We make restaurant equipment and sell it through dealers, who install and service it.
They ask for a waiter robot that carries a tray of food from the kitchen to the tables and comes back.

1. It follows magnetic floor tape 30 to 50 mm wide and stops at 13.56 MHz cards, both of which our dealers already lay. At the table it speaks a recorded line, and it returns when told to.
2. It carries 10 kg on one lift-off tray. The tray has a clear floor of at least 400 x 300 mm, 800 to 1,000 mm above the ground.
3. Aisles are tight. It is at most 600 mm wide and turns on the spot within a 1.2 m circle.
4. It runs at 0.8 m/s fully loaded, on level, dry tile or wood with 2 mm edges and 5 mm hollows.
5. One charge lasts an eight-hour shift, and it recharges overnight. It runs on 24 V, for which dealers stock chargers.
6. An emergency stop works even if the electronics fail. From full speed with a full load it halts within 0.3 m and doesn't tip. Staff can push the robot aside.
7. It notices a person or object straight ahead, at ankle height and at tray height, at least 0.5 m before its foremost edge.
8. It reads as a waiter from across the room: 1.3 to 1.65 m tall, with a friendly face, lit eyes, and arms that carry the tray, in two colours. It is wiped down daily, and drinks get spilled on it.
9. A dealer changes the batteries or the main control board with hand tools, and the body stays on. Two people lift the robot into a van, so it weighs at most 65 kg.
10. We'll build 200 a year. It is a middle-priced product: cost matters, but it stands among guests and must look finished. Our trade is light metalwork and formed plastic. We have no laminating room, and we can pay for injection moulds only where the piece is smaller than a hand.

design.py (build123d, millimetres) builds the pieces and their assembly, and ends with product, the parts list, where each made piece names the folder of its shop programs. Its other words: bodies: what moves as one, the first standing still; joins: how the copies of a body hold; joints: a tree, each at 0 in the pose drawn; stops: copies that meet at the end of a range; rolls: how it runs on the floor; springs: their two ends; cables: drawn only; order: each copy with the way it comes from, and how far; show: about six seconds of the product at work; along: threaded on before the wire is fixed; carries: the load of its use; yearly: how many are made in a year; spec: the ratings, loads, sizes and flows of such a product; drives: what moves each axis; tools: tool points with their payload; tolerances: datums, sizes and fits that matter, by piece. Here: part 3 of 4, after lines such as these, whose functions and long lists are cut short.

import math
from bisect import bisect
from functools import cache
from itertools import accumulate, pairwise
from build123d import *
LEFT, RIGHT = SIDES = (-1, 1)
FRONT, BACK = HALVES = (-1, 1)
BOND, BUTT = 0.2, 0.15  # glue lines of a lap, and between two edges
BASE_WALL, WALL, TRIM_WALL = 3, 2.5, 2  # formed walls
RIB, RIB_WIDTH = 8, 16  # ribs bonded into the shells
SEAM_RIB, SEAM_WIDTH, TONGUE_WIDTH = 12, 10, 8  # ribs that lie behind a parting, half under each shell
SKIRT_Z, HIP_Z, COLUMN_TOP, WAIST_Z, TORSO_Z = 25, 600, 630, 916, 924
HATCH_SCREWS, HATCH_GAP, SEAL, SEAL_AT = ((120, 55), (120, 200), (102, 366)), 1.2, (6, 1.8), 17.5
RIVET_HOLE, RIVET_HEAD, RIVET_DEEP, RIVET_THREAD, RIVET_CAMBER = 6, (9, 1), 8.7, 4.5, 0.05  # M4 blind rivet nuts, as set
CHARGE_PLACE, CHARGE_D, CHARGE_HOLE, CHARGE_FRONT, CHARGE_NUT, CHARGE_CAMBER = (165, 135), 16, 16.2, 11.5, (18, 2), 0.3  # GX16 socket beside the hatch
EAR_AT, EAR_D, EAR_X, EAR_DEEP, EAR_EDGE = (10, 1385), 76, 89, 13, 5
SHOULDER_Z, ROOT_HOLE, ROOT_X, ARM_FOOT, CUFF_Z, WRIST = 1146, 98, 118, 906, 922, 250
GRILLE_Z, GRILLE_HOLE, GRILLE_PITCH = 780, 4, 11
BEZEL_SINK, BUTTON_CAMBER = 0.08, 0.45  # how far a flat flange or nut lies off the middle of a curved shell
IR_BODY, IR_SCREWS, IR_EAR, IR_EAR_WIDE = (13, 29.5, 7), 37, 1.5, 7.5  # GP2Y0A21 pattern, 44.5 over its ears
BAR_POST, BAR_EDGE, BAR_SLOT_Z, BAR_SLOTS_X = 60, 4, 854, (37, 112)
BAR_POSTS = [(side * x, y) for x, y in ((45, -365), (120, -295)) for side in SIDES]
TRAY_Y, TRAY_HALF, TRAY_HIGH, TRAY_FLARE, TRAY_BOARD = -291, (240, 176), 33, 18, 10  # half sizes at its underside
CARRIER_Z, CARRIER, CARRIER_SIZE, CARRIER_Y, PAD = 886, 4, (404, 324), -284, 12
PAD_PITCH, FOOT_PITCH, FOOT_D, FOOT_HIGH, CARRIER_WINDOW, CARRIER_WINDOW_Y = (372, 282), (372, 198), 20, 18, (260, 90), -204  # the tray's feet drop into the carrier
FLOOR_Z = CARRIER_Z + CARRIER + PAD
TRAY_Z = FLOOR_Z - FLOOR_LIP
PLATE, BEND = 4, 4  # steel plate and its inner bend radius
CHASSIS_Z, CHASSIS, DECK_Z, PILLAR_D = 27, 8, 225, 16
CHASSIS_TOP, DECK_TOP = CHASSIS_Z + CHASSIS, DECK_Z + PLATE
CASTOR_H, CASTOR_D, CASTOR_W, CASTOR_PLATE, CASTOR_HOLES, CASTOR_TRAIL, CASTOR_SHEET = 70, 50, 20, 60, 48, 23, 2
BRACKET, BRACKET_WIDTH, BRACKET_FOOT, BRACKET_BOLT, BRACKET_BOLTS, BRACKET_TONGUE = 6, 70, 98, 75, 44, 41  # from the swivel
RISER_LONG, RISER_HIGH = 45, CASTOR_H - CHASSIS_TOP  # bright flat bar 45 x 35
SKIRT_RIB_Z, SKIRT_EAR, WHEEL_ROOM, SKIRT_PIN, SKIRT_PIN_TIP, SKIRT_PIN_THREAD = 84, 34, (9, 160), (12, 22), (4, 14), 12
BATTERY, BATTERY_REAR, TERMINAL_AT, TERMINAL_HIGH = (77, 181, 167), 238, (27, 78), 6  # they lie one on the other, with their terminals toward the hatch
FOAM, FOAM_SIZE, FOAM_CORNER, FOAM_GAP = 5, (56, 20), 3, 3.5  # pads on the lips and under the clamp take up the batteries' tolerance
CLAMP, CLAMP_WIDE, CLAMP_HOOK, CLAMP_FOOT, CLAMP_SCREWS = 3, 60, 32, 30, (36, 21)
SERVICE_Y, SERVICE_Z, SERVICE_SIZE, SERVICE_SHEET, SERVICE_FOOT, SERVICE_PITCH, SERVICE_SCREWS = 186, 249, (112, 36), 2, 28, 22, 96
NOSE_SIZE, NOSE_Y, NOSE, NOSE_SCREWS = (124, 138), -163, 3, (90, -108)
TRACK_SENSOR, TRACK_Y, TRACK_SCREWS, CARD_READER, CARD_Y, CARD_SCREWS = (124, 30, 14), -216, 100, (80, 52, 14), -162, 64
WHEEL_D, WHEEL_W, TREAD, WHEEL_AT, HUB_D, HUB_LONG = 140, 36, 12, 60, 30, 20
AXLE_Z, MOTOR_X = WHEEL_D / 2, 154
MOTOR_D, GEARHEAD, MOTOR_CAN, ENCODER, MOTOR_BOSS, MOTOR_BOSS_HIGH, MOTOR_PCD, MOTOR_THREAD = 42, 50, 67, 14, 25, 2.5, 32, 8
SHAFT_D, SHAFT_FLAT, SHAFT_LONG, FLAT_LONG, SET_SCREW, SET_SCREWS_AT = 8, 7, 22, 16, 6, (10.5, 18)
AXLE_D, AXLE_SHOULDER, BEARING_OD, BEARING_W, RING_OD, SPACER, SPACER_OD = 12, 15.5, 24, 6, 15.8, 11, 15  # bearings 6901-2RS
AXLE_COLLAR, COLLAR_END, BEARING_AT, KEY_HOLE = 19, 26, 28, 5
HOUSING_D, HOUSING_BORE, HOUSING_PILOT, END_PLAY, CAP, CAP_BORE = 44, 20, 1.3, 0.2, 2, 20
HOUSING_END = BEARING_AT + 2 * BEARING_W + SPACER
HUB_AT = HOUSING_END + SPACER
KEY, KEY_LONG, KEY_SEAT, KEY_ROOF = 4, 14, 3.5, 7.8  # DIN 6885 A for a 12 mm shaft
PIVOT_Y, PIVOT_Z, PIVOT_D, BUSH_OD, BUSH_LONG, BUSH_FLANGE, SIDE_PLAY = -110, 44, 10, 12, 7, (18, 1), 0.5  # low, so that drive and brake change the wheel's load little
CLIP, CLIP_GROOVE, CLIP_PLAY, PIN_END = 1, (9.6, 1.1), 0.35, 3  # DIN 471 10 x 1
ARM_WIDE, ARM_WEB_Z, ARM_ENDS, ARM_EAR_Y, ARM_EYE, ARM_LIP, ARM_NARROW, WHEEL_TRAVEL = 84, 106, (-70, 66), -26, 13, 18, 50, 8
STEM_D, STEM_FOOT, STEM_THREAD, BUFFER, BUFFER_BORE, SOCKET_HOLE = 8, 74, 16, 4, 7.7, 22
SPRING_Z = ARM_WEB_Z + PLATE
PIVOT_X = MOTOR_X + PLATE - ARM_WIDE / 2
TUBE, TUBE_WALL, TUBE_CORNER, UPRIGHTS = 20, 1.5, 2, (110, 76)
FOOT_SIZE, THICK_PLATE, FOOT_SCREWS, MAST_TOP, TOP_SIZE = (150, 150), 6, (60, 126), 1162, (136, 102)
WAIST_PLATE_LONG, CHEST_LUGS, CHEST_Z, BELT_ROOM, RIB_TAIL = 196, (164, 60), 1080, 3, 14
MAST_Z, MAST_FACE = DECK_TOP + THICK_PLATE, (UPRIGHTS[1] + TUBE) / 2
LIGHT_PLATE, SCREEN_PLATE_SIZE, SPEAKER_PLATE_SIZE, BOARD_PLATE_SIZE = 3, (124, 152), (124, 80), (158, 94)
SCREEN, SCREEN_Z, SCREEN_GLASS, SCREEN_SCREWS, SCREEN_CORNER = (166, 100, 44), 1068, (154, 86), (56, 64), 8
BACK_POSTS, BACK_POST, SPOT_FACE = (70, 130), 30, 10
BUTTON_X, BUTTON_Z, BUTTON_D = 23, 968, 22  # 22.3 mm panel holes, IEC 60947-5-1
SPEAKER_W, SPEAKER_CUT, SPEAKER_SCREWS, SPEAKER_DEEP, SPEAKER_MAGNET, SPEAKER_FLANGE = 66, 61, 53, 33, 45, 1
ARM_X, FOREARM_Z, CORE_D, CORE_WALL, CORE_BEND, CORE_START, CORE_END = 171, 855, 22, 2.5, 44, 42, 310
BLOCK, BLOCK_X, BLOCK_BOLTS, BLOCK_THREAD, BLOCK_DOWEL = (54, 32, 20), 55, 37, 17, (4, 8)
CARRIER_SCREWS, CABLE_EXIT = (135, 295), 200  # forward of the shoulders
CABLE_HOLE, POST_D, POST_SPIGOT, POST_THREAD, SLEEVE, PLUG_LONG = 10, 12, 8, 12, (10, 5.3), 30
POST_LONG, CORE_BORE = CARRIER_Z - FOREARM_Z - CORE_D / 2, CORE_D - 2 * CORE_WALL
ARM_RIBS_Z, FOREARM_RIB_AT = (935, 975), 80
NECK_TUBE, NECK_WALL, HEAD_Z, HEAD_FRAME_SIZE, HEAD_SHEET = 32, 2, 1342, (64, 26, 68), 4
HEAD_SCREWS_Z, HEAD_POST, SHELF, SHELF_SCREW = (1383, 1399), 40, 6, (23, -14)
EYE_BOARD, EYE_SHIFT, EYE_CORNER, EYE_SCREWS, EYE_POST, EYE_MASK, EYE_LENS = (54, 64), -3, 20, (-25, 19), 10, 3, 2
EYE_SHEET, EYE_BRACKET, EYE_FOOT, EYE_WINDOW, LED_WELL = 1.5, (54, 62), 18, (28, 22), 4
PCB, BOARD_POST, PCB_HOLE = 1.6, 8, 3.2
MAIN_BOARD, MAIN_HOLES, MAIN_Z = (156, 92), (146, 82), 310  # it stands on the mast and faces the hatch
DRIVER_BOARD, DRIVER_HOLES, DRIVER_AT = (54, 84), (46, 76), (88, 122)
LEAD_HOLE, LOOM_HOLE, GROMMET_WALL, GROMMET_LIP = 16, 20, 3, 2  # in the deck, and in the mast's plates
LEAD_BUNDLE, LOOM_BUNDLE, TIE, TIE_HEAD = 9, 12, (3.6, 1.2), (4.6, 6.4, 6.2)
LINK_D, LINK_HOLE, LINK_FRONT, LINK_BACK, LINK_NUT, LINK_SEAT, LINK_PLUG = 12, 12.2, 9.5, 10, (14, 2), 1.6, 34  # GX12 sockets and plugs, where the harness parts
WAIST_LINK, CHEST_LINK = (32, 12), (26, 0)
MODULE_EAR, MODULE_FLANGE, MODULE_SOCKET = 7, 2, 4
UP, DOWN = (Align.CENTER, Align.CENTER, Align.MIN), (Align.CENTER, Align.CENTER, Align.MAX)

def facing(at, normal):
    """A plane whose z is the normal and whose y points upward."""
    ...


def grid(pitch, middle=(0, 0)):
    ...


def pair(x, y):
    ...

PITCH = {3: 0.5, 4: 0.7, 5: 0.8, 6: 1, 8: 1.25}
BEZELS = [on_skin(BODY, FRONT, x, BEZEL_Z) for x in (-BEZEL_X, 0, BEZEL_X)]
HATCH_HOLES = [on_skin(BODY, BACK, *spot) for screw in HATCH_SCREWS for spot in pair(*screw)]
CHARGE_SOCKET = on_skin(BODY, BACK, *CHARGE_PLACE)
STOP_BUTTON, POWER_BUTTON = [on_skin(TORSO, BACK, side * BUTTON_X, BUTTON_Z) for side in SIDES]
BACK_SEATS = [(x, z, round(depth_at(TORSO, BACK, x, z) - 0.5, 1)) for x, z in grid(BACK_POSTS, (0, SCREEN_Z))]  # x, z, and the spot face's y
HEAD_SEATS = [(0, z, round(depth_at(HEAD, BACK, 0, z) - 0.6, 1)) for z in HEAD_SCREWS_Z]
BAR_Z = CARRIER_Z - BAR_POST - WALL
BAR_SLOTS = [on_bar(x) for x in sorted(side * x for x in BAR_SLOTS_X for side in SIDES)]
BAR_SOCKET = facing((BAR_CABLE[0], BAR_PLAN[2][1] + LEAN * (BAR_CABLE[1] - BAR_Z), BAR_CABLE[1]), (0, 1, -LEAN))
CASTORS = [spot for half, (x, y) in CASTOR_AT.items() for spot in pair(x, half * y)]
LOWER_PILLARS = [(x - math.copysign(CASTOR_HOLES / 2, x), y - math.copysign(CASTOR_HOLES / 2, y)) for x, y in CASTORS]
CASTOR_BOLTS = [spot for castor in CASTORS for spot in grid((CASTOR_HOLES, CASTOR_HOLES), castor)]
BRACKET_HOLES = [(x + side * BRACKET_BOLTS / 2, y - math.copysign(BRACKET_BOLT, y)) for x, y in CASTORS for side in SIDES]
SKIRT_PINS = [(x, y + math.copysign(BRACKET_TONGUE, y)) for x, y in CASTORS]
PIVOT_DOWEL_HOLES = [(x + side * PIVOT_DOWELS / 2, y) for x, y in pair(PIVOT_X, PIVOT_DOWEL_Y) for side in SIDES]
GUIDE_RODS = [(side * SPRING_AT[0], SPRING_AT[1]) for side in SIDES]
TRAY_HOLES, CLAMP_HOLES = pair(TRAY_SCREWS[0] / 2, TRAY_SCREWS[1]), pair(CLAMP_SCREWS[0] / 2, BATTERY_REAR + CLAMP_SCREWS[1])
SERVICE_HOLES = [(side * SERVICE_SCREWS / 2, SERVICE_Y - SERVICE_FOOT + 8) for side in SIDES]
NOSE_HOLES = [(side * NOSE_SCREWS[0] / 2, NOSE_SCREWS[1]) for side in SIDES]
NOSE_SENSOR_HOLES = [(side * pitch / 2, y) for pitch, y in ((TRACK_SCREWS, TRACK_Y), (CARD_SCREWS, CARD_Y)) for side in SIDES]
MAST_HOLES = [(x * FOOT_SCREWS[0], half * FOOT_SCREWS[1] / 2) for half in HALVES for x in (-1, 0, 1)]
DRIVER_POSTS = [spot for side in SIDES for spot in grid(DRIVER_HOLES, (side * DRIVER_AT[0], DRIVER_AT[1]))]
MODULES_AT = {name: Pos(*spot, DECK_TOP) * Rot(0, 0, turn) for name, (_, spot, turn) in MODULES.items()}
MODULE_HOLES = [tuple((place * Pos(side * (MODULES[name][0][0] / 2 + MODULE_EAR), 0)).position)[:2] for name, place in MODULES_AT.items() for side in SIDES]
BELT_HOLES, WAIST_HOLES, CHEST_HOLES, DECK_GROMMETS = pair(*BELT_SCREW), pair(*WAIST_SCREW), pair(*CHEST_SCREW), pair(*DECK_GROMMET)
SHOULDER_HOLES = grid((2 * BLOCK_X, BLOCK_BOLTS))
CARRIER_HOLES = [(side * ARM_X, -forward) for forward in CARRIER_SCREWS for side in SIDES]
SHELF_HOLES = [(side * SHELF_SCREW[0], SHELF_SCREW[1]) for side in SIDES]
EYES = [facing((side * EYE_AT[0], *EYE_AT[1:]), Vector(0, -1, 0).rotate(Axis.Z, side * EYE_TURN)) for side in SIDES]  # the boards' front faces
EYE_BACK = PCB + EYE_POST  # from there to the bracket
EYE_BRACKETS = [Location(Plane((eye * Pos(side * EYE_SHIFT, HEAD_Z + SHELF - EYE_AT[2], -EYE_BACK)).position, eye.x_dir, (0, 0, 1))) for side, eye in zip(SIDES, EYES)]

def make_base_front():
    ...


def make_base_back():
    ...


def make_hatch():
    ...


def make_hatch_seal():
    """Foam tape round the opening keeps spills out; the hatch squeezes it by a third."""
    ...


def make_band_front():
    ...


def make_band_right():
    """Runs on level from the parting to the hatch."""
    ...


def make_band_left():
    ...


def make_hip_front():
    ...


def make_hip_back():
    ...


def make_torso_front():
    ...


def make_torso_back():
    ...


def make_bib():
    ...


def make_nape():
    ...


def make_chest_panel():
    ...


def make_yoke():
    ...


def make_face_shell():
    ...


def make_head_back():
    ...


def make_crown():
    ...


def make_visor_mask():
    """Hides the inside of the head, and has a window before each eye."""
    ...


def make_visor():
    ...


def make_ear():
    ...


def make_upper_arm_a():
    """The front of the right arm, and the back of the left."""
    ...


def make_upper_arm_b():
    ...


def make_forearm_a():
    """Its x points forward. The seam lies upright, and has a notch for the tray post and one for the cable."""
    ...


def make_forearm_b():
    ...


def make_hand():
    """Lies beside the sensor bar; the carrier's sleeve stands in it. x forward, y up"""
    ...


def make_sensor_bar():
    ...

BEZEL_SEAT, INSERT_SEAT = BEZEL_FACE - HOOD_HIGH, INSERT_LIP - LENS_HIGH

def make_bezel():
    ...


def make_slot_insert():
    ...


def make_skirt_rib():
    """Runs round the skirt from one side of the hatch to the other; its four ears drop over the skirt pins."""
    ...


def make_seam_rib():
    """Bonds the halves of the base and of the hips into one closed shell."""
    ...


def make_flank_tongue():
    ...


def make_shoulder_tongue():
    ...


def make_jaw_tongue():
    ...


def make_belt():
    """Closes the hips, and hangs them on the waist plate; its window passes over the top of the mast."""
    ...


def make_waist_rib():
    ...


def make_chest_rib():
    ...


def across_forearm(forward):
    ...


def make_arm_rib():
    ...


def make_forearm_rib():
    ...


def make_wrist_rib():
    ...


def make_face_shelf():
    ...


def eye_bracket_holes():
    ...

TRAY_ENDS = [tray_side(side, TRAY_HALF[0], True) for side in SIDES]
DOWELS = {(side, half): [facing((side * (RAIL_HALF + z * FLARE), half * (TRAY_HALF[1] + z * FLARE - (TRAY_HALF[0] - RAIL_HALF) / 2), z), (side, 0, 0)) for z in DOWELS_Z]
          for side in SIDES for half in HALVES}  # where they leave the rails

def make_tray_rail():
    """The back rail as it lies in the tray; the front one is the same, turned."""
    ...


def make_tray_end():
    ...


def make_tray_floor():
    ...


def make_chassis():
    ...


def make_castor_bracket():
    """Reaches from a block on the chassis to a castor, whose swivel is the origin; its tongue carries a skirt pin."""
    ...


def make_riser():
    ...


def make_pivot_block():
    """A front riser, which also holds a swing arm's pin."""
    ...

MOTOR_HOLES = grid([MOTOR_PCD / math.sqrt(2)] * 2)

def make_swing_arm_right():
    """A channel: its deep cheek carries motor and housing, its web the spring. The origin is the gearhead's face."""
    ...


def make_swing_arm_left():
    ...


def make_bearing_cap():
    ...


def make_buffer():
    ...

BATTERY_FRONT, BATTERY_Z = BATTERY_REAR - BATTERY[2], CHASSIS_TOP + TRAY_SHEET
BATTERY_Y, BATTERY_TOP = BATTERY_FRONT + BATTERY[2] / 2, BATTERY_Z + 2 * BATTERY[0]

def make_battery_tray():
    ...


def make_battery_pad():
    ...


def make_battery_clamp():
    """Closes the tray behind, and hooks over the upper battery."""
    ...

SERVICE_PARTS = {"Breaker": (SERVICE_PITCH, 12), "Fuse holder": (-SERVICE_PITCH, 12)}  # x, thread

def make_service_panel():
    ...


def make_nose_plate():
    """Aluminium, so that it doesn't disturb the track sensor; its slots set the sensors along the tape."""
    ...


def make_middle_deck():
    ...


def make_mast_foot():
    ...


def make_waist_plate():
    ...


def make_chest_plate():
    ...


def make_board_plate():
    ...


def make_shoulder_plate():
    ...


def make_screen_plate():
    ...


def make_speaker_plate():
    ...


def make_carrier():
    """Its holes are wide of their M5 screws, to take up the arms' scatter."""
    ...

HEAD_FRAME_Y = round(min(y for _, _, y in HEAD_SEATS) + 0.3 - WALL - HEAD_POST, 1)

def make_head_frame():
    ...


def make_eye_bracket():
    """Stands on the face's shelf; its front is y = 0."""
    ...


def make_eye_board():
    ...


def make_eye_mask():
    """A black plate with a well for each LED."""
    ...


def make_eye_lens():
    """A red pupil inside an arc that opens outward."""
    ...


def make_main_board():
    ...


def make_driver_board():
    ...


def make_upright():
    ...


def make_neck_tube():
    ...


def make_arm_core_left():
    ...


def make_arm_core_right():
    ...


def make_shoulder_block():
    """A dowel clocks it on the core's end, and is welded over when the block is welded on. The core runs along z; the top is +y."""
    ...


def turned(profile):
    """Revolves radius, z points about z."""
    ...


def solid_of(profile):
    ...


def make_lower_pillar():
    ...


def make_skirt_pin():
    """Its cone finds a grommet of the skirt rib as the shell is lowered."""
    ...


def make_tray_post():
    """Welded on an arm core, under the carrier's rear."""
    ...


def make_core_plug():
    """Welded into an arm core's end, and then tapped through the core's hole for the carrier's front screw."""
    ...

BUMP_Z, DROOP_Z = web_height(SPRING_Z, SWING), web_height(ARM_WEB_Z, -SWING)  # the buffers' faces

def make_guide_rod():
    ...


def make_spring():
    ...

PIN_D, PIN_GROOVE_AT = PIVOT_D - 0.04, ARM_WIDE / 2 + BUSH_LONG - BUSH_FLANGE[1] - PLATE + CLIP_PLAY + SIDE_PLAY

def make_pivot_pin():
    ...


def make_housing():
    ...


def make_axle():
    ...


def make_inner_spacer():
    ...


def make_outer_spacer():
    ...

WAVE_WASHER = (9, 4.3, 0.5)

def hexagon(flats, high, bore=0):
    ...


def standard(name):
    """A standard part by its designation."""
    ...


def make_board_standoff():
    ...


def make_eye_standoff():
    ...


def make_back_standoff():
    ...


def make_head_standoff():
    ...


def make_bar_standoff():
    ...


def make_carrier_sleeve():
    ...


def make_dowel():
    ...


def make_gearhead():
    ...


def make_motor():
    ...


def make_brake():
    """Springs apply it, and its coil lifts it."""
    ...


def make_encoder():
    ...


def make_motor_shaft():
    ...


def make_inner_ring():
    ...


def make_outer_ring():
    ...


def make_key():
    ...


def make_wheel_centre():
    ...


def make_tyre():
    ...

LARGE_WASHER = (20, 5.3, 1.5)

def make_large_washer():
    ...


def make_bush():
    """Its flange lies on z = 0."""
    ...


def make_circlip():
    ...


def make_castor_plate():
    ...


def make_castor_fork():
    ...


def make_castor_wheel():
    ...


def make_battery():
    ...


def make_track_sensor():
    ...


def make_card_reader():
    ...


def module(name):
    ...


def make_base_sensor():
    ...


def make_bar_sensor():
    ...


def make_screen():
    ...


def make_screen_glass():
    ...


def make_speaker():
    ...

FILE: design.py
# Panel parts: the flange bears on z = 0. Profiles are radius, z.
PANEL_PARTS = {
    "Stop button": [(BUTTON_D / 2, -20), (BUTTON_D / 2, 0), (14.5, 0), (14.5, 9), (10, 9), (10, 17), (20, 17), (20, 24), (17, 28), (9, 30)],
    "Power button": [(8, -34), (8, -20), (BUTTON_D / 2, -20), (BUTTON_D / 2, 0), (12.5, 0), (12.5, 1), (11, 2), (8.5, 2), (8.5, 1.5), (7.5, 1.5), (7.5, 2)],
    "Charge socket": [(5, -12), (5, -7.5), (8, -7.5), (8, -2.5), (9.5, -2.5), (9.5, 0), (CHARGE_D / 2, 0), (CHARGE_D / 2, CHARGE_FRONT), (6.6, CHARGE_FRONT), (6.6, 2)],
    "Link socket": [(4, -LINK_BACK), (4, -6.5), (6, -6.5), (6, -2), (7.5, -2), (7.5, 0), (LINK_D / 2, 0), (LINK_D / 2, LINK_FRONT), (4.8, LINK_FRONT), (4.8, LINK_SEAT)],
    "Link plug": [(4.65, 0), (4.65, 10.1), (LINK_D / 2, 10.1), (LINK_D / 2, 3.5), (7.5, 3.5), (7.5, 11.5), (6.5, 11.5), (6.5, 26), (4.5, LINK_PLUG)],
    "Fuse holder": [(5, -28), (5, -12), (6, -12), (6, 0), (8, 0), (8, 2), (6.5, 2), (6.5, 12)]}
PANEL_NUT = 3
CONTACT_BLOCK = (30, 34, 42)
BREAKER, BREAKER_BUSH, BREAKER_TAB, BREAKER_TABS = (29, 14, 32), 10, (0.8, 6.3, 10), 18


def panel_part(name):
    return solid_of(PANEL_PARTS[name])


def panel_nut(thread):
    return hexagon(thread + 3, PANEL_NUT, thread)


def make_breaker():
    """Its case bears on the panel's back, at z = 0."""
    thread = SERVICE_PARTS["Breaker"][1] / 2
    with BuildPart() as breaker:
        Box(*BREAKER, align=DOWN)
        add(solid_of([(thread, 0), (thread, BREAKER_BUSH), (3.5, BREAKER_BUSH), (3.5, BREAKER_BUSH + 5)]))
        with Locations(*[(x, y, -BREAKER[2]) for x, y in pair(BREAKER_TABS / 2, 0)]):
            Box(*BREAKER_TAB, align=DOWN)
    return breaker.part


def make_rivet_nut():
    """Its head bears on z = 0, and its collar behind the base's wall."""
    body, head, back, neck = RIVET_HOLE / 2, RIVET_HEAD[0] / 2, -BASE_WALL - BOND, RIVET_THREAD - RIVET_DEEP
    return turned([(2, -RIVET_DEEP), (body, -RIVET_DEEP), (body, back - 1), (body + 1, back - 0.5), (body, back), (body, 0), (head, 0), (head, RIVET_HEAD[1]), (2.35, RIVET_HEAD[1]), (2.35, neck), (2, neck)])


def make_contact_block():
    """Its collar screws on the stop button's barrel and clamps the shell."""
    with BuildPart() as block:
        Cylinder(14, 8, align=DOWN)
        with Locations((0, 0, -8)):
            Box(*CONTACT_BLOCK[:2], CONTACT_BLOCK[2] - 8, align=DOWN)
        Cylinder(BUTTON_D / 2, 19, align=DOWN, mode=Mode.SUBTRACT)
    return block.part


def grommet(hole, sheet):
    r, wall, lip = hole / 2, GROMMET_WALL, GROMMET_LIP
    return turned([(r - wall, -lip), (r - 0.5, -lip), (r + 0.8, 0), (r, 0), (r, sheet), (r + wall, sheet), (r + wall, sheet + lip), (r - wall, sheet + lip)])


def cable_bush(hole, long):
    """Its flange bears on z = 0; it is a little larger than its hole."""
    r, bore = hole / 2 + 0.1, hole / 2 - GROMMET_LIP
    return turned([(bore, -long), (r - 0.5, -long), (r, 0.5 - long), (r, 0), (r + GROMMET_LIP, 0), (r + GROMMET_LIP, GROMMET_LIP), (bore, GROMMET_LIP)])


def cable_tie(bundle):
    """Drawn tight round the leads, it lies on their grommet and keeps their pull off the plugs."""
    with BuildPart() as tie:
        Cylinder(bundle / 2 + TIE[1], TIE[0], align=UP)
        with Locations((bundle / 2 + TIE_HEAD[0] / 2, 0, 0)):
            Box(*TIE_HEAD, align=UP)
        Hole(bundle / 2)
    return tie.part


# ================================================================ the place of every copy
OVER, TURNED = Rot(180, 0, 0), Rot(0, 0, 180)


def standing(spots, z):
    return [Pos(x, y, z) for x, y in spots]


def hanging(spots, z):
    return [Pos(x, y, z) * OVER for x, y in spots]


def within(frames, places):
    return [frame * place for frame in frames for place in places]


def rearward(y, spots):
    return [Location(facing((x, y, z), (0, 1, 0))) for x, z in spots]


def sideways(side, x, y, z):
    """Its z points to that side, its x upward."""
    return Location(Plane((x, y, z), (0, 0, 1), (side, 0, 0)))


DRIVES = [sideways(side, side * MOTOR_X, 0, AXLE_Z) for side in SIDES]
PIVOTS = [sideways(side, side * PIVOT_X, PIVOT_Y, PIVOT_Z) for side in SIDES]
SWIVELS = [Pos(x, y, CASTOR_H) * Rot(0, 0, -90) for x, y in CASTORS]
BRACKET_TOP, DRIVER_Z = CASTOR_H + BRACKET, DECK_TOP + BOARD_POST
BRACKETS = [Pos(x, y, CASTOR_H) * (TURNED if y < 0 else Pos()) for x, y in CASTORS]
RISERS = within(BRACKETS, [Pos(0, -BRACKET_BOLT, -RISER_HIGH) * TURNED])
BATTERIES = [Location(Plane((0, BATTERY_FRONT, BATTERY_Z + level * BATTERY[0]), (0, 0, 1), (0, 1, 0))) for level in (0.5, 1.5)]
LIPS = [((0, BATTERY_FRONT - FOAM_GAP), (0, 1, 0)), *[((side * (BATTERY[1] / 2 + FOAM_GAP), BATTERY_Y), (-side, 0, 0)) for side in SIDES]]
BOARD_PLATE_AT = rearward(MAST_FACE, [(0, MAIN_Z)])[0]
MAIN_AT = BOARD_PLATE_AT * Pos(0, 0, LIGHT_PLATE + BOARD_POST)
FREE_BOLTS = [spot for spot in CASTOR_BOLTS if spot not in LOWER_PILLARS]
WASHER_Z = DROOP_Z - BUFFER - 0.2 * STEM_D
SCREEN_PLATE_AT = rearward(MAST_FACE, [(0, SCREEN_Z)])[0]
SCREEN_AT = SCREEN_PLATE_AT * Pos(0, 0, LIGHT_PLATE)
SPEAKER_PLATE_AT = Location(facing((0, -MAST_FACE, GRILLE_Z), (0, -1, 0)))
SPEAKER_AT = SPEAKER_PLATE_AT * Pos(0, 0, LIGHT_PLATE)
SERVICE_AT = {name: rearward(SERVICE_Y, [(x, SERVICE_Z)])[0] for name, (x, _) in SERVICE_PARTS.items()}
BEHIND_PANEL = Pos(0, 0, -SERVICE_SHEET)
BEZELS_AT = [Location(plane) * Pos(0, 0, -BEZEL_SINK) for plane in BEZELS]
SLOTS_AT = [Location(plane) * Pos(0, 0, BOND / 2) for plane in BAR_SLOTS]
BASE_SENSORS, BAR_SENSORS = within(BEZELS_AT, [Pos(0, 0, BEZEL_SEAT)]), within(SLOTS_AT, [Pos(0, 0, INSERT_SEAT)])
BUTTONS = [Location(plane) for plane in (STOP_BUTTON, POWER_BUTTON)]
BUTTON_NUTS = [Location(plane) * Pos(0, 0, -WALL - BUTTON_CAMBER) for plane in (STOP_BUTTON, POWER_BUTTON)]
CHARGE_AT = Location(CHARGE_SOCKET) * Pos(0, 0, -BASE_WALL - CHARGE_CAMBER)
MAST_PLATES = [Pos(0, 0, top - LIGHT_PLATE) for top in (WAIST_Z, CHEST_Z)]
GROMMETS = {  # hole, sheet, places
    "Lead": (LEAD_HOLE, PLATE, standing(DECK_GROMMETS, DECK_Z)), "Loom": (LOOM_HOLE, LIGHT_PLATE, MAST_PLATES),
    "Skirt": (SKIRT_PIN[0] + 2 * GROMMET_WALL, RIB, standing(SKIRT_PINS, SKIRT_RIB_Z))}
LINK_PANELS = [(MAST_PLATES[0] * Pos(*WAIST_LINK), LIGHT_PLATE), (MAST_PLATES[1] * Pos(*CHEST_LINK), LIGHT_PLATE), (Location(BAR_SOCKET) * Pos(0, 0, -WALL), WALL)]

BUTTON_LINK, ARM_LINK, BAR_LINK = LINKS = [place for place, _ in LINK_PANELS]
EYES_AT = [Location(EYES[0]) * TURNED, Location(EYES[1])]
RIB_SEATS = standing(BELT_HOLES, TORSO_Z) + standing(CHEST_HOLES, CHEST_Z + RIB) + standing(WAIST_HOLES, TORSO_Z + RIB)
EYE_POSTS = [(x, 0) for x in EYE_SCREWS]
FOREARMS = [Pos(side * ARM_X, 0, 0) * Rot(0, 0, -90) for side in SIDES]
TRAY_AT = Pos(0, TRAY_Y, TRAY_Z)
TRAY_ENDS_AT = [TRAY_AT * Location(end) for end in TRAY_ENDS]
PARTINGS = within([TURNED, Pos()], [Location(Plane.XZ.offset(-SEAM_RIB / 2))])


def forearm_ribs(forward):
    return within(FOREARMS, within([Location(across_forearm(forward))], [Pos(), Pos(0, 0, RIB / 2) * OVER]))


PLACES = {
    "Castor bracket": BRACKETS, "Pivot block": RISERS[:2], "Riser": RISERS[2:],
    "Castor plate": SWIVELS, "Castor fork": SWIVELS, "Castor wheel": SWIVELS,
    "Castor screw": hanging(CASTOR_BOLTS, CASTOR_H - CASTOR_SHEET),
    "Castor nut": standing(FREE_BOLTS, BRACKET_TOP),
    "Bracket bolt": standing(BRACKET_HOLES, BRACKET_TOP),
    "Lower pillar": standing(LOWER_PILLARS, BRACKET_TOP),
    "Pivot dowel": standing(PIVOT_DOWEL_HOLES, CHASSIS_Z),
    "Pivot pin": PIVOTS,
    "Pin screw, thread lock": [Location(facing((x, y, PIVOT_Z), (0, -1, 0))) for x, y in pair(PIVOT_X, PIVOT_Y - PIN_D / 2 - SET_SCREW)],
    "Pivot bush": within(PIVOTS, within([Pos(), OVER], [Pos(0, 0, PLATE - ARM_WIDE / 2)])),
    "Circlip": within(PIVOTS, within([Pos(), OVER], [Pos(0, 0, PIN_GROOVE_AT + (CLIP_GROOVE[1] - CLIP) / 2)])),
    "Gearhead": DRIVES, "Motor": DRIVES, "Brake": DRIVES, "Encoder": DRIVES, "Motor shaft": DRIVES, "Bearing housing": DRIVES,
    "Axle": DRIVES, "Wheel key": DRIVES, "Wheel centre": DRIVES, "Tyre": DRIVES,
    "Set screw, thread lock": within(DRIVES, [Pos(SHAFT_FLAT - SHAFT_D / 2 + SET_SCREW, 0, at) * Rot(0, 90, 0) for at in SET_SCREWS_AT]),
    "Bearing inner ring": within(DRIVES, [Pos(0, 0, BEARING_AT), Pos(0, 0, HOUSING_END - BEARING_W)]),
    "Bearing outer ring": within(DRIVES, [Pos(0, 0, BEARING_AT), Pos(0, 0, HOUSING_END - BEARING_W)]),
    "Inner spacer": within(DRIVES, [Pos(0, 0, BEARING_AT + BEARING_W), Pos(0, 0, HOUSING_END)]),
    "Outer spacer": within(DRIVES, [Pos(0, 0, BEARING_AT + BEARING_W)]),
    "Bearing cap": within(DRIVES, [Pos(0, 0, HOUSING_END + END_PLAY)]),
    "Housing screw, thread lock": within(DRIVES, standing(MOTOR_HOLES, HOUSING_END + END_PLAY + CAP)),
    "Wheel washer": within(DRIVES, [Pos(0, 0, HUB_AT + HUB_LONG)]),
    "Wheel screw, thread lock": within(DRIVES, [Pos(0, 0, HUB_AT + HUB_LONG + LARGE_WASHER[2])]),
    "Guide rod": standing(GUIDE_RODS, 0),
    "Suspension spring": standing(GUIDE_RODS, SPRING_Z),
    "Buffer": standing(GUIDE_RODS, BUMP_Z) + standing(GUIDE_RODS, DROOP_Z - BUFFER),
    "Buffer washer": standing(GUIDE_RODS, WASHER_Z),
    "Guide nut": hanging(GUIDE_RODS, WASHER_Z),
    "Battery": BATTERIES,
    "Battery pad": [Location(facing((*spot, place.position.Z), way)) for place in BATTERIES for spot, way in LIPS] + hanging([(0, BATTERY_REAR - CLAMP_HOOK / 2)], BATTERY_TOP + FOAM_GAP),
    "Battery screw": standing(TRAY_HOLES, BATTERY_Z) + standing(CLAMP_HOLES, BATTERY_Z + CLAMP),
    "Panel screw": standing(SERVICE_HOLES, DECK_TOP + SERVICE_SHEET),
    "Nose screw": standing(NOSE_HOLES + NOSE_SENSOR_HOLES, CHASSIS_TOP + NOSE),
    "Deck screw": standing(LOWER_PILLARS + GUIDE_RODS, DECK_TOP),
    **{f"{name} grommet": places for name, (_, _, places) in GROMMETS.items()},
    **{f"{name} tie": within(GROMMETS[name][2], [Pos(0, 0, GROMMETS[name][1] + GROMMET_LIP) * Rot(0, 0, -90)]) for name in ("Lead", "Loom")},
    "Link socket": LINKS,
    "Link socket nut": [place * Pos(0, 0, panel) for place, panel in LINK_PANELS],
    "Link plug": within(LINKS, [Pos(0, 0, LINK_SEAT)]),
    "Module screw": standing(MODULE_HOLES, DECK_TOP + MODULE_FLANGE),
    "Board standoff": standing(DRIVER_POSTS, DECK_TOP) + within([MAIN_AT], standing(grid(MAIN_HOLES), -BOARD_POST)),
    "Driver board": [Pos(side * DRIVER_AT[0], DRIVER_AT[1], DRIVER_Z) for side in SIDES],
    "Board screw": standing(DRIVER_POSTS, DRIVER_Z + PCB) + within([MAIN_AT], standing(grid(MAIN_HOLES), PCB)) + within(EYES_AT, hanging(EYE_POSTS, -EYE_BACK - EYE_SHEET)),
    "Mast upright": standing(grid(UPRIGHTS), MAST_Z),
    "Mast screw": standing(MAST_HOLES, MAST_Z),
    "Mast nut": hanging(MAST_HOLES, DECK_Z),
    "Speaker screw": within([SPEAKER_AT], standing(grid([SPEAKER_SCREWS] * 2), SPEAKER_FLANGE)),
    "Screen screw": within([SCREEN_PLATE_AT], hanging(grid(SCREEN_SCREWS), 0)),
    "Back standoff": within([SCREEN_AT], standing(grid(BACK_POSTS), 0)),
    "Standoff nut": within([SCREEN_PLATE_AT], hanging(grid(BACK_POSTS), 0)),
    "Head standoff": rearward(HEAD_FRAME_Y, [(0, z) for z in HEAD_SCREWS_Z]),
    "Back screw": [rearward(y, [(x, z)])[0] for x, z, y in BACK_SEATS + HEAD_SEATS],
    "Shoulder block": [Location(Plane((side * BLOCK_X - BLOCK[2] / 2, 0, SHOULDER_Z), (0, 1, 0), (1, 0, 0))) for side in SIDES],
    "Shoulder bolt": standing(sorted(SHOULDER_HOLES), MAST_TOP + THICK_PLATE),
    "Shoulder dowel": hanging(pair(BLOCK_X, 0), SHOULDER_Z - CORE_BORE / 2),
    "Upper arm A": [TURNED, Pos()], "Upper arm B": [TURNED, Pos()],
    "Arm rib": within([Pos(side * ARM_X, 0, z) for side in SIDES for z in ARM_RIBS_Z], [Pos(), TURNED]),
    "Forearm A": FOREARMS, "Forearm B": FOREARMS,
    "Forearm rib": forearm_ribs(FOREARM_RIB_AT),
    "Wrist rib": forearm_ribs(WRIST - RIB / 2),
    "Hand": [Location(Plane((side * ARM_X, -WRIST, FOREARM_Z), (0, -1, 0), (-1, 0, 0))) for side in SIDES],
    "Tray post": standing(CARRIER_HOLES[:2], FOREARM_Z + CORE_D / 2),
    "Carrier sleeve": standing(CARRIER_HOLES[2:], FOREARM_Z + CORE_D / 2),
    "Core plug": [Location(Plane((side * ARM_X, PLUG_LONG - CORE_END, FOREARM_Z), (0, 0, 1), (0, -1, 0))) for side in SIDES],
    "Carrier washer": standing(CARRIER_HOLES, CARRIER_Z + CARRIER),
    "Carrier screw, rear": standing(CARRIER_HOLES[:2], CARRIER_Z + CARRIER + LARGE_WASHER[2]),
    "Carrier screw, front": standing(CARRIER_HOLES[2:], CARRIER_Z + CARRIER + LARGE_WASHER[2]),
    "Tray pad": hanging(grid(PAD_PITCH, (0, TRAY_Y)), CARRIER_Z + CARRIER),
    "Tray foot": standing(grid(FOOT_PITCH, (0, TRAY_Y)), FLOOR_Z),
    "Bar standoff": standing(BAR_POSTS, CARRIER_Z - BAR_POST),
    "Bar screw": standing(BAR_POSTS, CARRIER_Z + CARRIER) + hanging(BAR_POSTS, BAR_Z),
    "Slot insert": SLOTS_AT, "Bar sensor": BAR_SENSORS, "Bezel": BEZELS_AT, "Base sensor": BASE_SENSORS,
    "Sensor screw": within(BASE_SENSORS + BAR_SENSORS, hanging([(0, half * IR_SCREWS / 2) for half in HALVES], -IR_EAR)),
    "Seam rib": PARTINGS, "Flank tongue": PARTINGS, "Shoulder tongue": PARTINGS, "Jaw tongue": PARTINGS,
    "Skirt pin": standing(SKIRT_PINS, BRACKET_TOP),
    "Skirt screw": hanging(SKIRT_PINS, CASTOR_H),
    "Hatch nut": [Location(plane) * Pos(0, 0, RIVET_CAMBER) for plane in HATCH_HOLES],
    "Hatch screw": [Location(plane) * Pos(0, 0, HATCH_GAP + WALL) for plane in HATCH_HOLES],
    "Rib washer": RIB_SEATS,
    "Rib screw": within(RIB_SEATS[:4], [Pos(0, 0, WAVE_WASHER[2])]),
    "Waist screw": within(RIB_SEATS[4:], [Pos(0, 0, WAVE_WASHER[2])]),
    "Ear": [Location(facing((side * (EAR_X - EAR_DEEP), *EAR_AT), (side, 0, 0))) for side in SIDES],
    "Shelf screw": standing(SHELF_HOLES, HEAD_Z + SHELF),
    "Eye bracket": EYE_BRACKETS,
    "Eye bracket screw": standing(eye_bracket_holes(), HEAD_Z + SHELF + EYE_SHEET),
    "Eye standoff": within(EYES_AT, standing(EYE_POSTS, -EYE_BACK)),
    "Eye board": within(EYES_AT, [Pos(0, 0, -PCB)]),
    "Eye mask": EYES_AT,
    "Eye lens": within(EYES_AT, [Pos(0, 0, EYE_MASK)]),
    "Eye screw": within(EYES_AT, standing(EYE_POSTS, EYE_MASK)),
    "Tray rail": [TRAY_AT * TURNED, TRAY_AT],
    "Tray end": TRAY_ENDS_AT,
    "Tray dowel": [TRAY_AT * Location(dowel) for corner in DOWELS.values() for dowel in corner]}


if __name__ == "__main__":
    assembly = Compound(children=[
        Pos(0, 0, CHASSIS_Z) * make_chassis(),  # Chassis-1
        *[place * make_castor_bracket() for place in PLACES["Castor bracket"]],  # Castor bracket
        *[place * make_castor_plate() for place in PLACES["Castor plate"]],  # Castor plate
        *[place * make_castor_fork() for place in PLACES["Castor fork"]],  # Castor fork
        *[place * make_castor_wheel() for place in PLACES["Castor wheel"]],  # Castor wheel
        *[place * standard("Castor screw") for place in PLACES["Castor screw"]],  # Castor screw
        *[place * standard("Castor nut") for place in PLACES["Castor nut"]],  # Castor nut
        *[place * make_pivot_block() for place in PLACES["Pivot block"]],  # Pivot block
        *[place * make_riser() for place in PLACES["Riser"]],  # Riser
        *[place * standard("Bracket bolt") for place in PLACES["Bracket bolt"]],  # Bracket bolt
        *[place * make_lower_pillar() for place in PLACES["Lower pillar"]],  # Lower pillar
        *[place * standard("Pivot dowel") for place in PLACES["Pivot dowel"]],  # Pivot dowel
        *[place * make_pivot_pin() for place in PLACES["Pivot pin"]],  # Pivot pin
        *[place * standard("Pin screw, thread lock") for place in PLACES["Pin screw, thread lock"]],  # Pin screw, thread lock
        *[place * make_bush() for place in PLACES["Pivot bush"]],  # Pivot bush
        *[place * make_circlip() for place in PLACES["Circlip"]],  # Circlip
        Pos(-MOTOR_X, 0, AXLE_Z) * make_swing_arm_left(),  # Swing arm left-1
        Pos(MOTOR_X, 0, AXLE_Z) * make_swing_arm_right(),  # Swing arm right-1
        *[place * make_gearhead() for place in PLACES["Gearhead"]],  # Gearhead
        *[place * make_motor() for place in PLACES["Motor"]],  # Motor
        *[place * make_brake() for place in PLACES["Brake"]],  # Brake
        *[place * make_encoder() for place in PLACES["Encoder"]],  # Encoder
        *[place * make_motor_shaft() for place in PLACES["Motor shaft"]],  # Motor shaft
        *[place * make_housing() for place in PLACES["Bearing housing"]],  # Bearing housing
        *[place * make_axle() for place in PLACES["Axle"]],  # Axle
        *[place * standard("Set screw, thread lock") for place in PLACES["Set screw, thread lock"]],  # Set screw, thread lock
        *[place * make_inner_ring() for place in PLACES["Bearing inner ring"]],  # Bearing inner ring
        *[place * make_outer_ring() for place in PLACES["Bearing outer ring"]],  # Bearing outer ring
        *[place * make_inner_spacer() for place in PLACES["Inner spacer"]],  # Inner spacer
        *[place * make_outer_spacer() for place in PLACES["Outer spacer"]],  # Outer spacer
        *[place * make_bearing_cap() for place in PLACES["Bearing cap"]],  # Bearing cap
        *[place * standard("Housing screw, thread lock") for place in PLACES["Housing screw, thread lock"]],  # Housing screw, thread lock
        *[place * make_key() for place in PLACES["Wheel key"]],  # Wheel key
        *[place * make_wheel_centre() for place in PLACES["Wheel centre"]],  # Wheel centre
        *[place * make_tyre() for place in PLACES["Tyre"]],  # Tyre
        *[place * make_large_washer() for place in PLACES["Wheel washer"]],  # Wheel washer
        *[place * standard("Wheel screw, thread lock") for place in PLACES["Wheel screw, thread lock"]],  # Wheel screw, thread lock
        *[place * make_guide_rod() for place in PLACES["Guide rod"]],  # Guide rod
        *[place * make_spring() for place in PLACES["Suspension spring"]],  # Suspension spring
        *[place * make_buffer() for place in PLACES["Buffer"]],  # Buffer
        *[place * standard("Buffer washer") for place in PLACES["Buffer washer"]],  # Buffer washer
        *[place * standard("Guide nut") for place in PLACES["Guide nut"]],  # Guide nut
        Pos(0, 0, CHASSIS_TOP) * make_battery_tray(),  # Battery tray-1
        *[place * make_battery_pad() for place in PLACES["Battery pad"]],  # Battery pad
        *[place * make_battery() for place in PLACES["Battery"]],  # Battery
        Pos(0, 0, BATTERY_Z) * make_battery_clamp(),  # Battery clamp-1
        *[place * standard("Battery screw") for place in PLACES["Battery screw"]],  # Battery screw
        Pos() * make_service_panel(),  # Service panel-1
        *[place * standard("Panel screw") for place in PLACES["Panel screw"]],  # Panel screw
        SERVICE_AT["Breaker"] * BEHIND_PANEL * make_breaker(),  # Breaker-1
        SERVICE_AT["Breaker"] * panel_nut(SERVICE_PARTS["Breaker"][1]),  # Breaker nut-1
        SERVICE_AT["Fuse holder"] * panel_part("Fuse holder"),  # Fuse holder-1
        SERVICE_AT["Fuse holder"] * BEHIND_PANEL * OVER * panel_nut(SERVICE_PARTS["Fuse holder"][1]),  # Fuse holder nut-1
        Pos(0, 0, CHASSIS_TOP) * make_nose_plate(),  # Nose plate-1
        Pos(0, TRACK_Y, CHASSIS_TOP) * make_track_sensor(),  # Track sensor-1
        Pos(0, CARD_Y, CHASSIS_TOP) * make_card_reader(),  # Card reader-1
        *[place * standard("Nose screw") for place in PLACES["Nose screw"]],  # Nose screw
        Pos(0, 0, DECK_Z) * make_middle_deck(),  # Middle deck-1
        *[place * standard("Deck screw") for place in PLACES["Deck screw"]],  # Deck screw
        *[place * standard("Mast nut") for place in PLACES["Mast nut"]],  # Mast nut
        *[place * grommet(*GROMMETS["Lead"][:2]) for place in PLACES["Lead grommet"]],  # Lead grommet
        *[place * cable_tie(LEAD_BUNDLE) for place in PLACES["Lead tie"]],  # Lead tie
        MODULES_AT["Relay"] * module("Relay"),  # Relay-1
        MODULES_AT["Terminal block"] * module("Terminal block"),  # Terminal block-1
        MODULES_AT["Voice module"] * module("Voice module"),  # Voice module-1
        MODULES_AT["Radio module"] * module("Radio module"),  # Radio module-1
        *[place * standard("Module screw") for place in PLACES["Module screw"]],  # Module screw
        *[place * make_board_standoff() for place in PLACES["Board standoff"]],  # Board standoff
        *[place * make_driver_board() for place in PLACES["Driver board"]],  # Driver board
        MAIN_AT * make_main_board(),  # Main board-1
        *[place * standard("Board screw") for place in PLACES["Board screw"]],  # Board screw
        Pos(0, 0, DECK_TOP) * make_mast_foot(),  # Mast foot-1
        *[place * make_upright() for place in PLACES["Mast upright"]],  # Mast upright
        MAST_PLATES[0] * make_waist_plate(),  # Waist plate-1
        MAST_PLATES[1] * make_chest_plate(),  # Chest plate-1
        BOARD_PLATE_AT * make_board_plate(),  # Board plate-1
        Pos(0, 0, MAST_TOP) * make_shoulder_plate(),  # Shoulder plate-1
        Pos(0, 0, MAST_TOP + THICK_PLATE) * make_neck_tube(),  # Neck tube-1
        Pos(0, 0, HEAD_Z) * make_head_frame(),  # Head frame-1
        SCREEN_PLATE_AT * make_screen_plate(),  # Screen plate-1
        SPEAKER_PLATE_AT * make_speaker_plate(),  # Speaker plate-1
        *[place * standard("Mast screw") for place in PLACES["Mast screw"]],  # Mast screw
        *[place * grommet(*GROMMETS["Loom"][:2]) for place in PLACES["Loom grommet"]],  # Loom grommet
        *[place * cable_tie(LOOM_BUNDLE) for place in PLACES["Loom tie"]],  # Loom tie
        *[place * panel_part("Link socket") for place in PLACES["Link socket"]],  # Link socket
        *[place * hexagon(*LINK_NUT, LINK_D) for place in PLACES["Link socket nut"]],  # Link socket nut
        *[place * panel_part("Link plug") for place in PLACES["Link plug"]],  # Link plug
        SPEAKER_AT * make_speaker(),  # Speaker-1
        *[place * standard("Speaker screw") for place in PLACES["Speaker screw"]],  # Speaker screw
        SCREEN_AT * make_screen(),  # Touch screen-1
        SCREEN_AT * make_screen_glass(),  # Screen glass-1
        *[place * standard("Screen screw") for place in PLACES["Screen screw"]],  # Screen screw
        *[place * make_back_standoff() for place in PLACES["Back standoff"]],  # Back standoff
        *[place * standard("Standoff nut") for place in PLACES["Standoff nut"]],  # Standoff nut
        *[place * make_head_standoff() for place in PLACES["Head standoff"]],  # Head standoff
        Pos() * make_arm_core_left(),  # Arm core left-1
        Pos() * make_arm_core_right(),  # Arm core right-1
        *[place * make_shoulder_block() for place in PLACES["Shoulder block"]],  # Shoulder block
        *[place * standard("Shoulder bolt") for place in PLACES["Shoulder bolt"]],  # Shoulder bolt
        *[place * standard("Shoulder dowel") for place in PLACES["Shoulder dowel"]],  # Shoulder dowel
        *[place * make_tray_post() for place in PLACES["Tray post"]],  # Tray post
        *[place * make_core_plug() for place in PLACES["Core plug"]],  # Core plug
        sideways(LEFT, CORE_START, 0, SHOULDER_Z) * cable_bush(CORE_BORE, 8),  # Shoulder bush-1
        Pos(ARM_X, -CABLE_EXIT, FOREARM_Z - CORE_D / 2) * OVER * cable_bush(CABLE_HOLE, 4),  # Forearm bush-1
        *[place * make_arm_rib() for place in PLACES["Arm rib"]],  # Arm rib
        *[place * make_upper_arm_a() for place in PLACES["Upper arm A"]],  # Upper arm A
        *[place * make_upper_arm_b() for place in PLACES["Upper arm B"]],  # Upper arm B
        *[place * make_forearm_rib() for place in PLACES["Forearm rib"]],  # Forearm rib
        *[place * make_wrist_rib() for place in PLACES["Wrist rib"]],  # Wrist rib
        *[place * make_forearm_a() for place in PLACES["Forearm A"]],  # Forearm A
        *[place * make_forearm_b() for place in PLACES["Forearm B"]],  # Forearm B
        *[place * make_hand() for place in PLACES["Hand"]],  # Hand
        *[place * make_carrier_sleeve() for place in PLACES["Carrier sleeve"]],  # Carrier sleeve
        Pos(0, 0, CARRIER_Z) * make_carrier(),  # Tray carrier-1
        *[place * make_large_washer() for place in PLACES["Carrier washer"]],  # Carrier washer
        *[place * standard("Carrier screw, rear") for place in PLACES["Carrier screw, rear"]],  # Carrier screw, rear
        *[place * standard("Carrier screw, front") for place in PLACES["Carrier screw, front"]],  # Carrier screw, front
        *[place * standard("Tray pad") for place in PLACES["Tray pad"]],  # Tray pad
        *[place * make_bar_standoff() for place in PLACES["Bar standoff"]],  # Bar standoff
        Pos() * make_sensor_bar(),  # Sensor bar-1
        *[place * standard("Bar screw") for place in PLACES["Bar screw"]],  # Bar screw
        *[place * make_slot_insert() for place in PLACES["Slot insert"]],  # Slot insert
        *[place * make_bar_sensor() for place in PLACES["Bar sensor"]],  # Bar sensor
        Pos() * make_base_front(),  # Base front-1
        Pos() * make_base_back(),  # Base back-1
        Pos() * make_band_front(),  # Band front-1
        Pos() * make_band_left(),  # Band left-1
        Pos() * make_band_right(),  # Band right-1
        *[place * make_seam_rib() for place in PLACES["Seam rib"]],  # Seam rib
        Pos(0, 0, SKIRT_RIB_Z) * make_skirt_rib(),  # Skirt rib-1
        *[place * grommet(*GROMMETS["Skirt"][:2]) for place in PLACES["Skirt grommet"]],  # Skirt grommet
        *[place * make_skirt_pin() for place in PLACES["Skirt pin"]],  # Skirt pin
        *[place * standard("Skirt screw") for place in PLACES["Skirt screw"]],  # Skirt screw
        *[place * make_bezel() for place in PLACES["Bezel"]],  # Bezel
        *[place * make_base_sensor() for place in PLACES["Base sensor"]],  # Base sensor
        *[place * standard("Sensor screw") for place in PLACES["Sensor screw"]],  # Sensor screw
        Pos() * make_hatch(),  # Hatch-1
        Pos() * make_hatch_seal(),  # Hatch seal-1
        *[place * make_rivet_nut() for place in PLACES["Hatch nut"]],  # Hatch nut
        *[place * standard("Hatch screw") for place in PLACES["Hatch screw"]],  # Hatch screw
        CHARGE_AT * panel_part("Charge socket"),  # Charge socket-1
        Location(CHARGE_SOCKET) * hexagon(*CHARGE_NUT, CHARGE_D),  # Charge socket nut-1
        Pos() * make_hip_front(),  # Hip front-1
        Pos() * make_hip_back(),  # Hip back-1
        Pos(0, 0, WAIST_Z) * make_belt(),  # Belt-1
        Pos() * make_torso_front(),  # Torso front-1
        Pos() * make_torso_back(),  # Torso back-1
        Pos() * make_bib(),  # Bib-1
        Pos() * make_nape(),  # Nape-1
        Pos() * make_chest_panel(),  # Chest panel-1
        Pos() * make_yoke(),  # Yoke-1
        Pos(0, 0, TORSO_Z) * make_waist_rib(),  # Waist rib-1
        Pos(0, 0, CHEST_Z) * make_chest_rib(),  # Chest rib-1
        *[place * make_flank_tongue() for place in PLACES["Flank tongue"]],  # Flank tongue
        *[place * make_shoulder_tongue() for place in PLACES["Shoulder tongue"]],  # Shoulder tongue
        *[place * standard("Waist screw") for place in PLACES["Waist screw"]],  # Waist screw
        *[place * standard("Rib screw") for place in PLACES["Rib screw"]],  # Rib screw
        *[place * standard("Rib washer") for place in PLACES["Rib washer"]],  # Rib washer
        *[place * standard("Back screw") for place in PLACES["Back screw"]],  # Back screw
        BUTTONS[0] * panel_part("Stop button"),  # Stop button-1

        BUTTON_NUTS[0] * make_contact_block(),  # Stop button contacts-1
        BUTTONS[1] * panel_part("Power button"),  # Power button-1
        BUTTON_NUTS[1] * OVER * panel_nut(BUTTON_D),  # Power button nut-1
        Pos() * make_face_shell(),  # Face-1
        *[place * make_jaw_tongue() for place in PLACES["Jaw tongue"]],  # Jaw tongue
        Pos() * make_visor_mask(),  # Visor mask-1
        Pos() * make_visor(),  # Visor-1
        Pos(0, 0, HEAD_Z) * make_face_shelf(),  # Face shelf-1
        *[place * standard("Shelf screw") for place in PLACES["Shelf screw"]],  # Shelf screw
        *[place * make_eye_bracket() for place in PLACES["Eye bracket"]],  # Eye bracket
        *[place * standard("Eye bracket screw") for place in PLACES["Eye bracket screw"]],  # Eye bracket screw
        *[place * make_eye_standoff() for place in PLACES["Eye standoff"]],  # Eye standoff
        *[place * make_eye_board() for place in PLACES["Eye board"]],  # Eye board
        *[place * make_eye_mask() for place in PLACES["Eye mask"]],  # Eye mask
        *[place * make_eye_lens() for place in PLACES["Eye lens"]],  # Eye lens
        *[place * standard("Eye screw") for place in PLACES["Eye screw"]],  # Eye screw
        Pos() * make_head_back(),  # Head back-1
        *[place * make_ear() for place in PLACES["Ear"]],  # Ear
        Pos() * make_crown(),  # Crown-1
        Pos(0, TRAY_Y, FLOOR_Z) * make_tray_floor(),  # Tray floor-1
        *[place * standard("Tray foot") for place in PLACES["Tray foot"]],  # Tray foot
        *[place * make_tray_rail() for place in PLACES["Tray rail"]],  # Tray rail
        *[place * make_tray_end() for place in PLACES["Tray end"]],  # Tray end
        *[place * make_dowel() for place in PLACES["Tray dowel"]],  # Tray dowel
    ])


# ================================================================ the product
WHITE, BLUE, BLACK = "#f2efe6 paint", "#4a93c2 paint", "#151515 plastic"
STEEL, ALUMINIUM, SHEET_ALUMINIUM, TURNED_STEEL = "mild steel S235", "aluminium 6061-T6", "aluminium 5052-H32", "free-cutting steel 11SMnPb30"
MADE = {
    ("ABS", WHITE): ["Base front", "Base back", "Hatch", "Bib", "Nape", "Face", "Ear", "Forearm A", "Forearm B", "Hand", "Sensor bar"],
    ("ABS", BLUE): ["Band front", "Band left", "Band right", "Hip front", "Hip back", "Torso front", "Torso back", "Upper arm A", "Upper arm B", "Head back", "Crown"],
    ("ABS", "#f2efe6 plastic"): ["Bezel", "Slot insert", "Skirt rib", "Seam rib", "Flank tongue", "Shoulder tongue", "Jaw tongue", "Waist rib", "Chest rib", "Arm rib", "Forearm rib", "Wrist rib"],
    ("ABS", BLACK): ["Belt", "Face shelf", "Eye mask", "Visor mask"],
    ("acrylic", BLACK): ["Chest panel", "Yoke"],
    ("acrylic", "smoked clear"): ["Visor"],
    ("acrylic", "#ff1414 plastic"): ["Eye lens"],
    ("beech", "beech"): ["Tray rail", "Tray end"],
    ("plywood", "maple"): ["Tray floor"],
    ("rubber", "black rubber"): ["Buffer"],
    ("foam", "black rubber"): ["Battery pad"],
    (STEEL, "dark grey paint"): ["Chassis", "Castor bracket", "Swing arm left", "Swing arm right", "Battery tray", "Battery clamp", "Service panel", "Middle deck", "Mast foot", "Mast upright",
                                 "Waist plate", "Chest plate", "Board plate", "Shoulder plate", "Neck tube", "Head frame", "Screen plate", "Speaker plate", "Arm core left", "Arm core right", "Shoulder block", "Tray post", "Core plug"],
    (STEEL, "zinc steel"): ["Bearing cap", "Pivot block", "Riser"],
    (TURNED_STEEL, "zinc steel"): ["Lower pillar", "Skirt pin", "Guide rod"],
    (TURNED_STEEL, "blackened steel"): ["Inner spacer", "Outer spacer"],
    ("steel C45", "blackened steel"): ["Axle", "Pivot pin"],
    ("spring steel", "zinc steel"): ["Suspension spring"],
    (ALUMINIUM, "aluminium"): ["Bearing housing"],
    (SHEET_ALUMINIUM, "aluminium"): ["Nose plate"],
    (SHEET_ALUMINIUM, WHITE): ["Tray carrier"],
    (SHEET_ALUMINIUM, "black paint"): ["Eye bracket"],
    ("FR4", "green plastic"): ["Main board", "Driver board"],
    ("FR4", "black plastic"): ["Eye board"]}


def thread(d, start, end, spots=((0, 0),), male=False, pitch=None):
    return [{"male": male, "d": d, "pitch": pitch or PITCH[d], "from": [x, y, start], "to": [x, y, end]} for x, y in spots]


def bought(name, material, finish, grams, threads=()):
    return {"bought": name, "material": material, "finish": finish, "grams": grams, "threads": list(threads)}


def bought_standoff(d, long, stud, grams):
    below = thread(d, 0, -stud, male=True) if stud else thread(d, 0, 10) if long > 20 else []
    return bought(f"hexagon standoff M{d} x {long}, {'male-female' if stud else 'female'}", "brass", "nickel", grams, thread(d, long, long - min(long - 1.5 * bool(stud), 10)) + below)


def bought_panel_part(piece, name, material, finish, grams, d, reach=-10):
    return {piece: bought(name, material, finish, grams, thread(d, 0, reach, male=True, pitch=1)), f"{piece} nut": bought(name, "brass", "nickel", 2, thread(d, 0, PANEL_NUT, pitch=1))}


PLANNED = {"Chassis": {"threads": thread(4, 0, CHASSIS, NOSE_HOLES) + thread(6, 0, CHASSIS, BRACKET_HOLES + TRAY_HOLES + CLAMP_HOLES)}}
GEAR_MOTOR = "42 mm planetary gearbox DC motor with spring-applied brake, encoder and suppression capacitors, 24 V 2.8 A, 51:1, 110 rpm, 2.7 N m"
CASTOR = "swivel castor, top plate 60 x 60, 50 x 20 rubber, 40 kg"
WHEEL = "drive wheel 140 x 36, polyurethane on aluminium, bore 12 with keyway"
TOUCH_SCREEN = "7 inch serial touch screen in its case, 12 V 4 W"
STOP = "emergency stop mushroom button for a 22 mm hole, twist release, 1 NC 5 A"
CHARGE = "GX16 charging socket, rear mounted, 3 pins, 7 A"
LINK = "GX12 panel socket, rear mounted, 6 pins, 3 A"
WASHER = "large washer M5, 5.3 x 20 x 1.5"
BOUGHT = {
    "Gearhead": bought(GEAR_MOTOR, "steel and zinc", "steel", 350, thread(4, 0, -MOTOR_THREAD, MOTOR_HOLES)),
    "Motor": bought(GEAR_MOTOR, "zinc steel", "grey zinc steel", 330),
    "Brake": bought(GEAR_MOTOR, "steel", "blackened steel", 130),
    "Encoder": bought(GEAR_MOTOR, "PA6", "black plastic", 22),
    "Motor shaft": bought(GEAR_MOTOR, "steel C45", "steel", 12),
    "Bearing inner ring": {"bought": "BEARING 6901"}, "Bearing outer ring": {"bought": "BEARING 6901"},
    "Wheel key": bought(f"parallel key DIN6885 A {KEY} x {KEY} x {KEY_LONG}, steel C45", "steel C45", "bright steel", 1.7),
    "Wheel centre": bought(WHEEL, "aluminium", "aluminium", 330), "Tyre": bought(WHEEL, "polyurethane", "dark grey rubber", 200),
    "Wheel washer": bought(WASHER, "steel", "zinc steel", 3.4), "Carrier washer": bought(WASHER, "steel", "zinc steel", 3.4),
    "Pivot bush": bought("flanged plain bush 10 x 12 x 7, flange 18, plastic", "filled pa6 with solid lubricant", "dark grey plastic", 0.6),
    "Circlip": bought("shaft circlip DIN 471 10 x 1, groove 9.6 x 1.1", "spring steel", "blackened steel", 0.4) | {"flexible": True},
    "Castor plate": bought(CASTOR, "steel", "zinc steel", 86), "Castor fork": bought(CASTOR, "steel", "zinc steel", 93), "Castor wheel": bought(CASTOR, "rubber", "grey rubber", 33),
    "Battery": bought("sealed lead-acid battery 12 V 20 Ah", "lead in an ABS case", "black plastic", 6200),
    **{f"{name} grommet": bought(f"push-in rubber grommet for a {hole} hole in {sheet} sheet", "rubber", "black rubber", grams) for (name, (hole, sheet, _)), grams in zip(GROMMETS.items(), (1.6, 2.4, 2.6))},
    **{f"{name} bush": bought(f"push-in rubber cable bush for a {hole:g} hole", "rubber", "black rubber", grams) for name, hole, grams in (("Shoulder", CORE_BORE, 1.4), ("Forearm", CABLE_HOLE, 0.5))},
    **{f"{name} tie": bought(f"nylon cable tie, strap {TIE[0]} x {TIE[1]}, tail cut off", "PA6", "black plastic", 0.5) for name in ("Lead", "Loom")},
    "Link socket": bought(LINK, "zinc", "nickel", 6, thread(LINK_D, 0, LINK_FRONT, male=True, pitch=1)),
    "Link socket nut": bought(LINK, "brass", "nickel", 1, thread(LINK_D, 0, LINK_NUT[1], pitch=1)),
    "Link plug": bought("GX12 cable plug with screw ring and cable clamp, 6 pins, 3 A", "zinc", "nickel", 13, thread(LINK_D, 3.5, 10.1, pitch=1)),
    "Hatch nut": bought("blind rivet nut M4, flat head, sheet 0.5-3, steel", "zinc steel", "zinc steel", 1.4, thread(4, RIVET_THREAD - RIVET_DEEP, -RIVET_DEEP)) | {"set": True},
    "Hatch seal": bought(f"self-adhesive EPDM foam tape {SEAL[0]} x {SEAL[1]}", "foam", "black rubber", 2),
    "Relay": bought("power relay with ears, coil 24 V 1.8 W, contact 30 A", "PA6", "black plastic", 35),
    "Terminal block": bought("covered bus bar terminal block with ears, 4 ways, 30 A", "PA6", "black plastic", 40),
    "Voice module": bought("serial voice module with amplifier, 12 V 5 W", "ABS", "grey plastic", 35),
    "Radio module": bought("2.4 GHz remote control receiver module, 5 V", "ABS", "grey plastic", 16),
    "Track sensor": bought("magnetic track sensor, 8 points, serial, 12 V", "ABS", "dark grey plastic", 75, thread(4, 0, -8, [(side * TRACK_SCREWS / 2, 0) for side in SIDES])),
    "Card reader": bought("13.56 MHz card reader module, serial, 12 V", "ABS", "dark grey plastic", 60, thread(4, 0, -8, [(side * CARD_SCREWS / 2, 0) for side in SIDES])),
    "Base sensor": bought("infrared distance sensor, two windows, 5 V, 10 to 80 cm", "ABS", BLACK, 5),
    "Bar sensor": bought("infrared distance sensor, 29.5 lens, 5 V, 10 to 80 cm", "ABS", "#3a3230 plastic", 4),
    "Touch screen": bought(TOUCH_SCREEN, "ABS", BLACK, 420, thread(4, 0, 8, grid(SCREEN_SCREWS))), "Screen glass": bought(TOUCH_SCREEN, "glass", "#1c2630 plastic", 50),
    "Speaker": bought("speaker 66 mm square frame, 8 ohm 5 W", "steel", "black paint", 130),
    "Stop button": bought(STOP, "PA6", "red plastic", 28, thread(BUTTON_D, -0.5, -20, male=True, pitch=1.5)),
    "Stop button contacts": bought(STOP, "PA6", "grey plastic", 32, thread(BUTTON_D, 0, -8, pitch=1.5)),
    **bought_panel_part("Power button", "latching power switch for a 22 mm hole, 24 V 5 A", "stainless steel 304", "stainless steel", 34, BUTTON_D),
    **bought_panel_part("Breaker", "thermal circuit breaker 15 A, 50 V DC, push to reset", "PA6", "black plastic", 18, SERVICE_PARTS["Breaker"][1], BREAKER_BUSH),
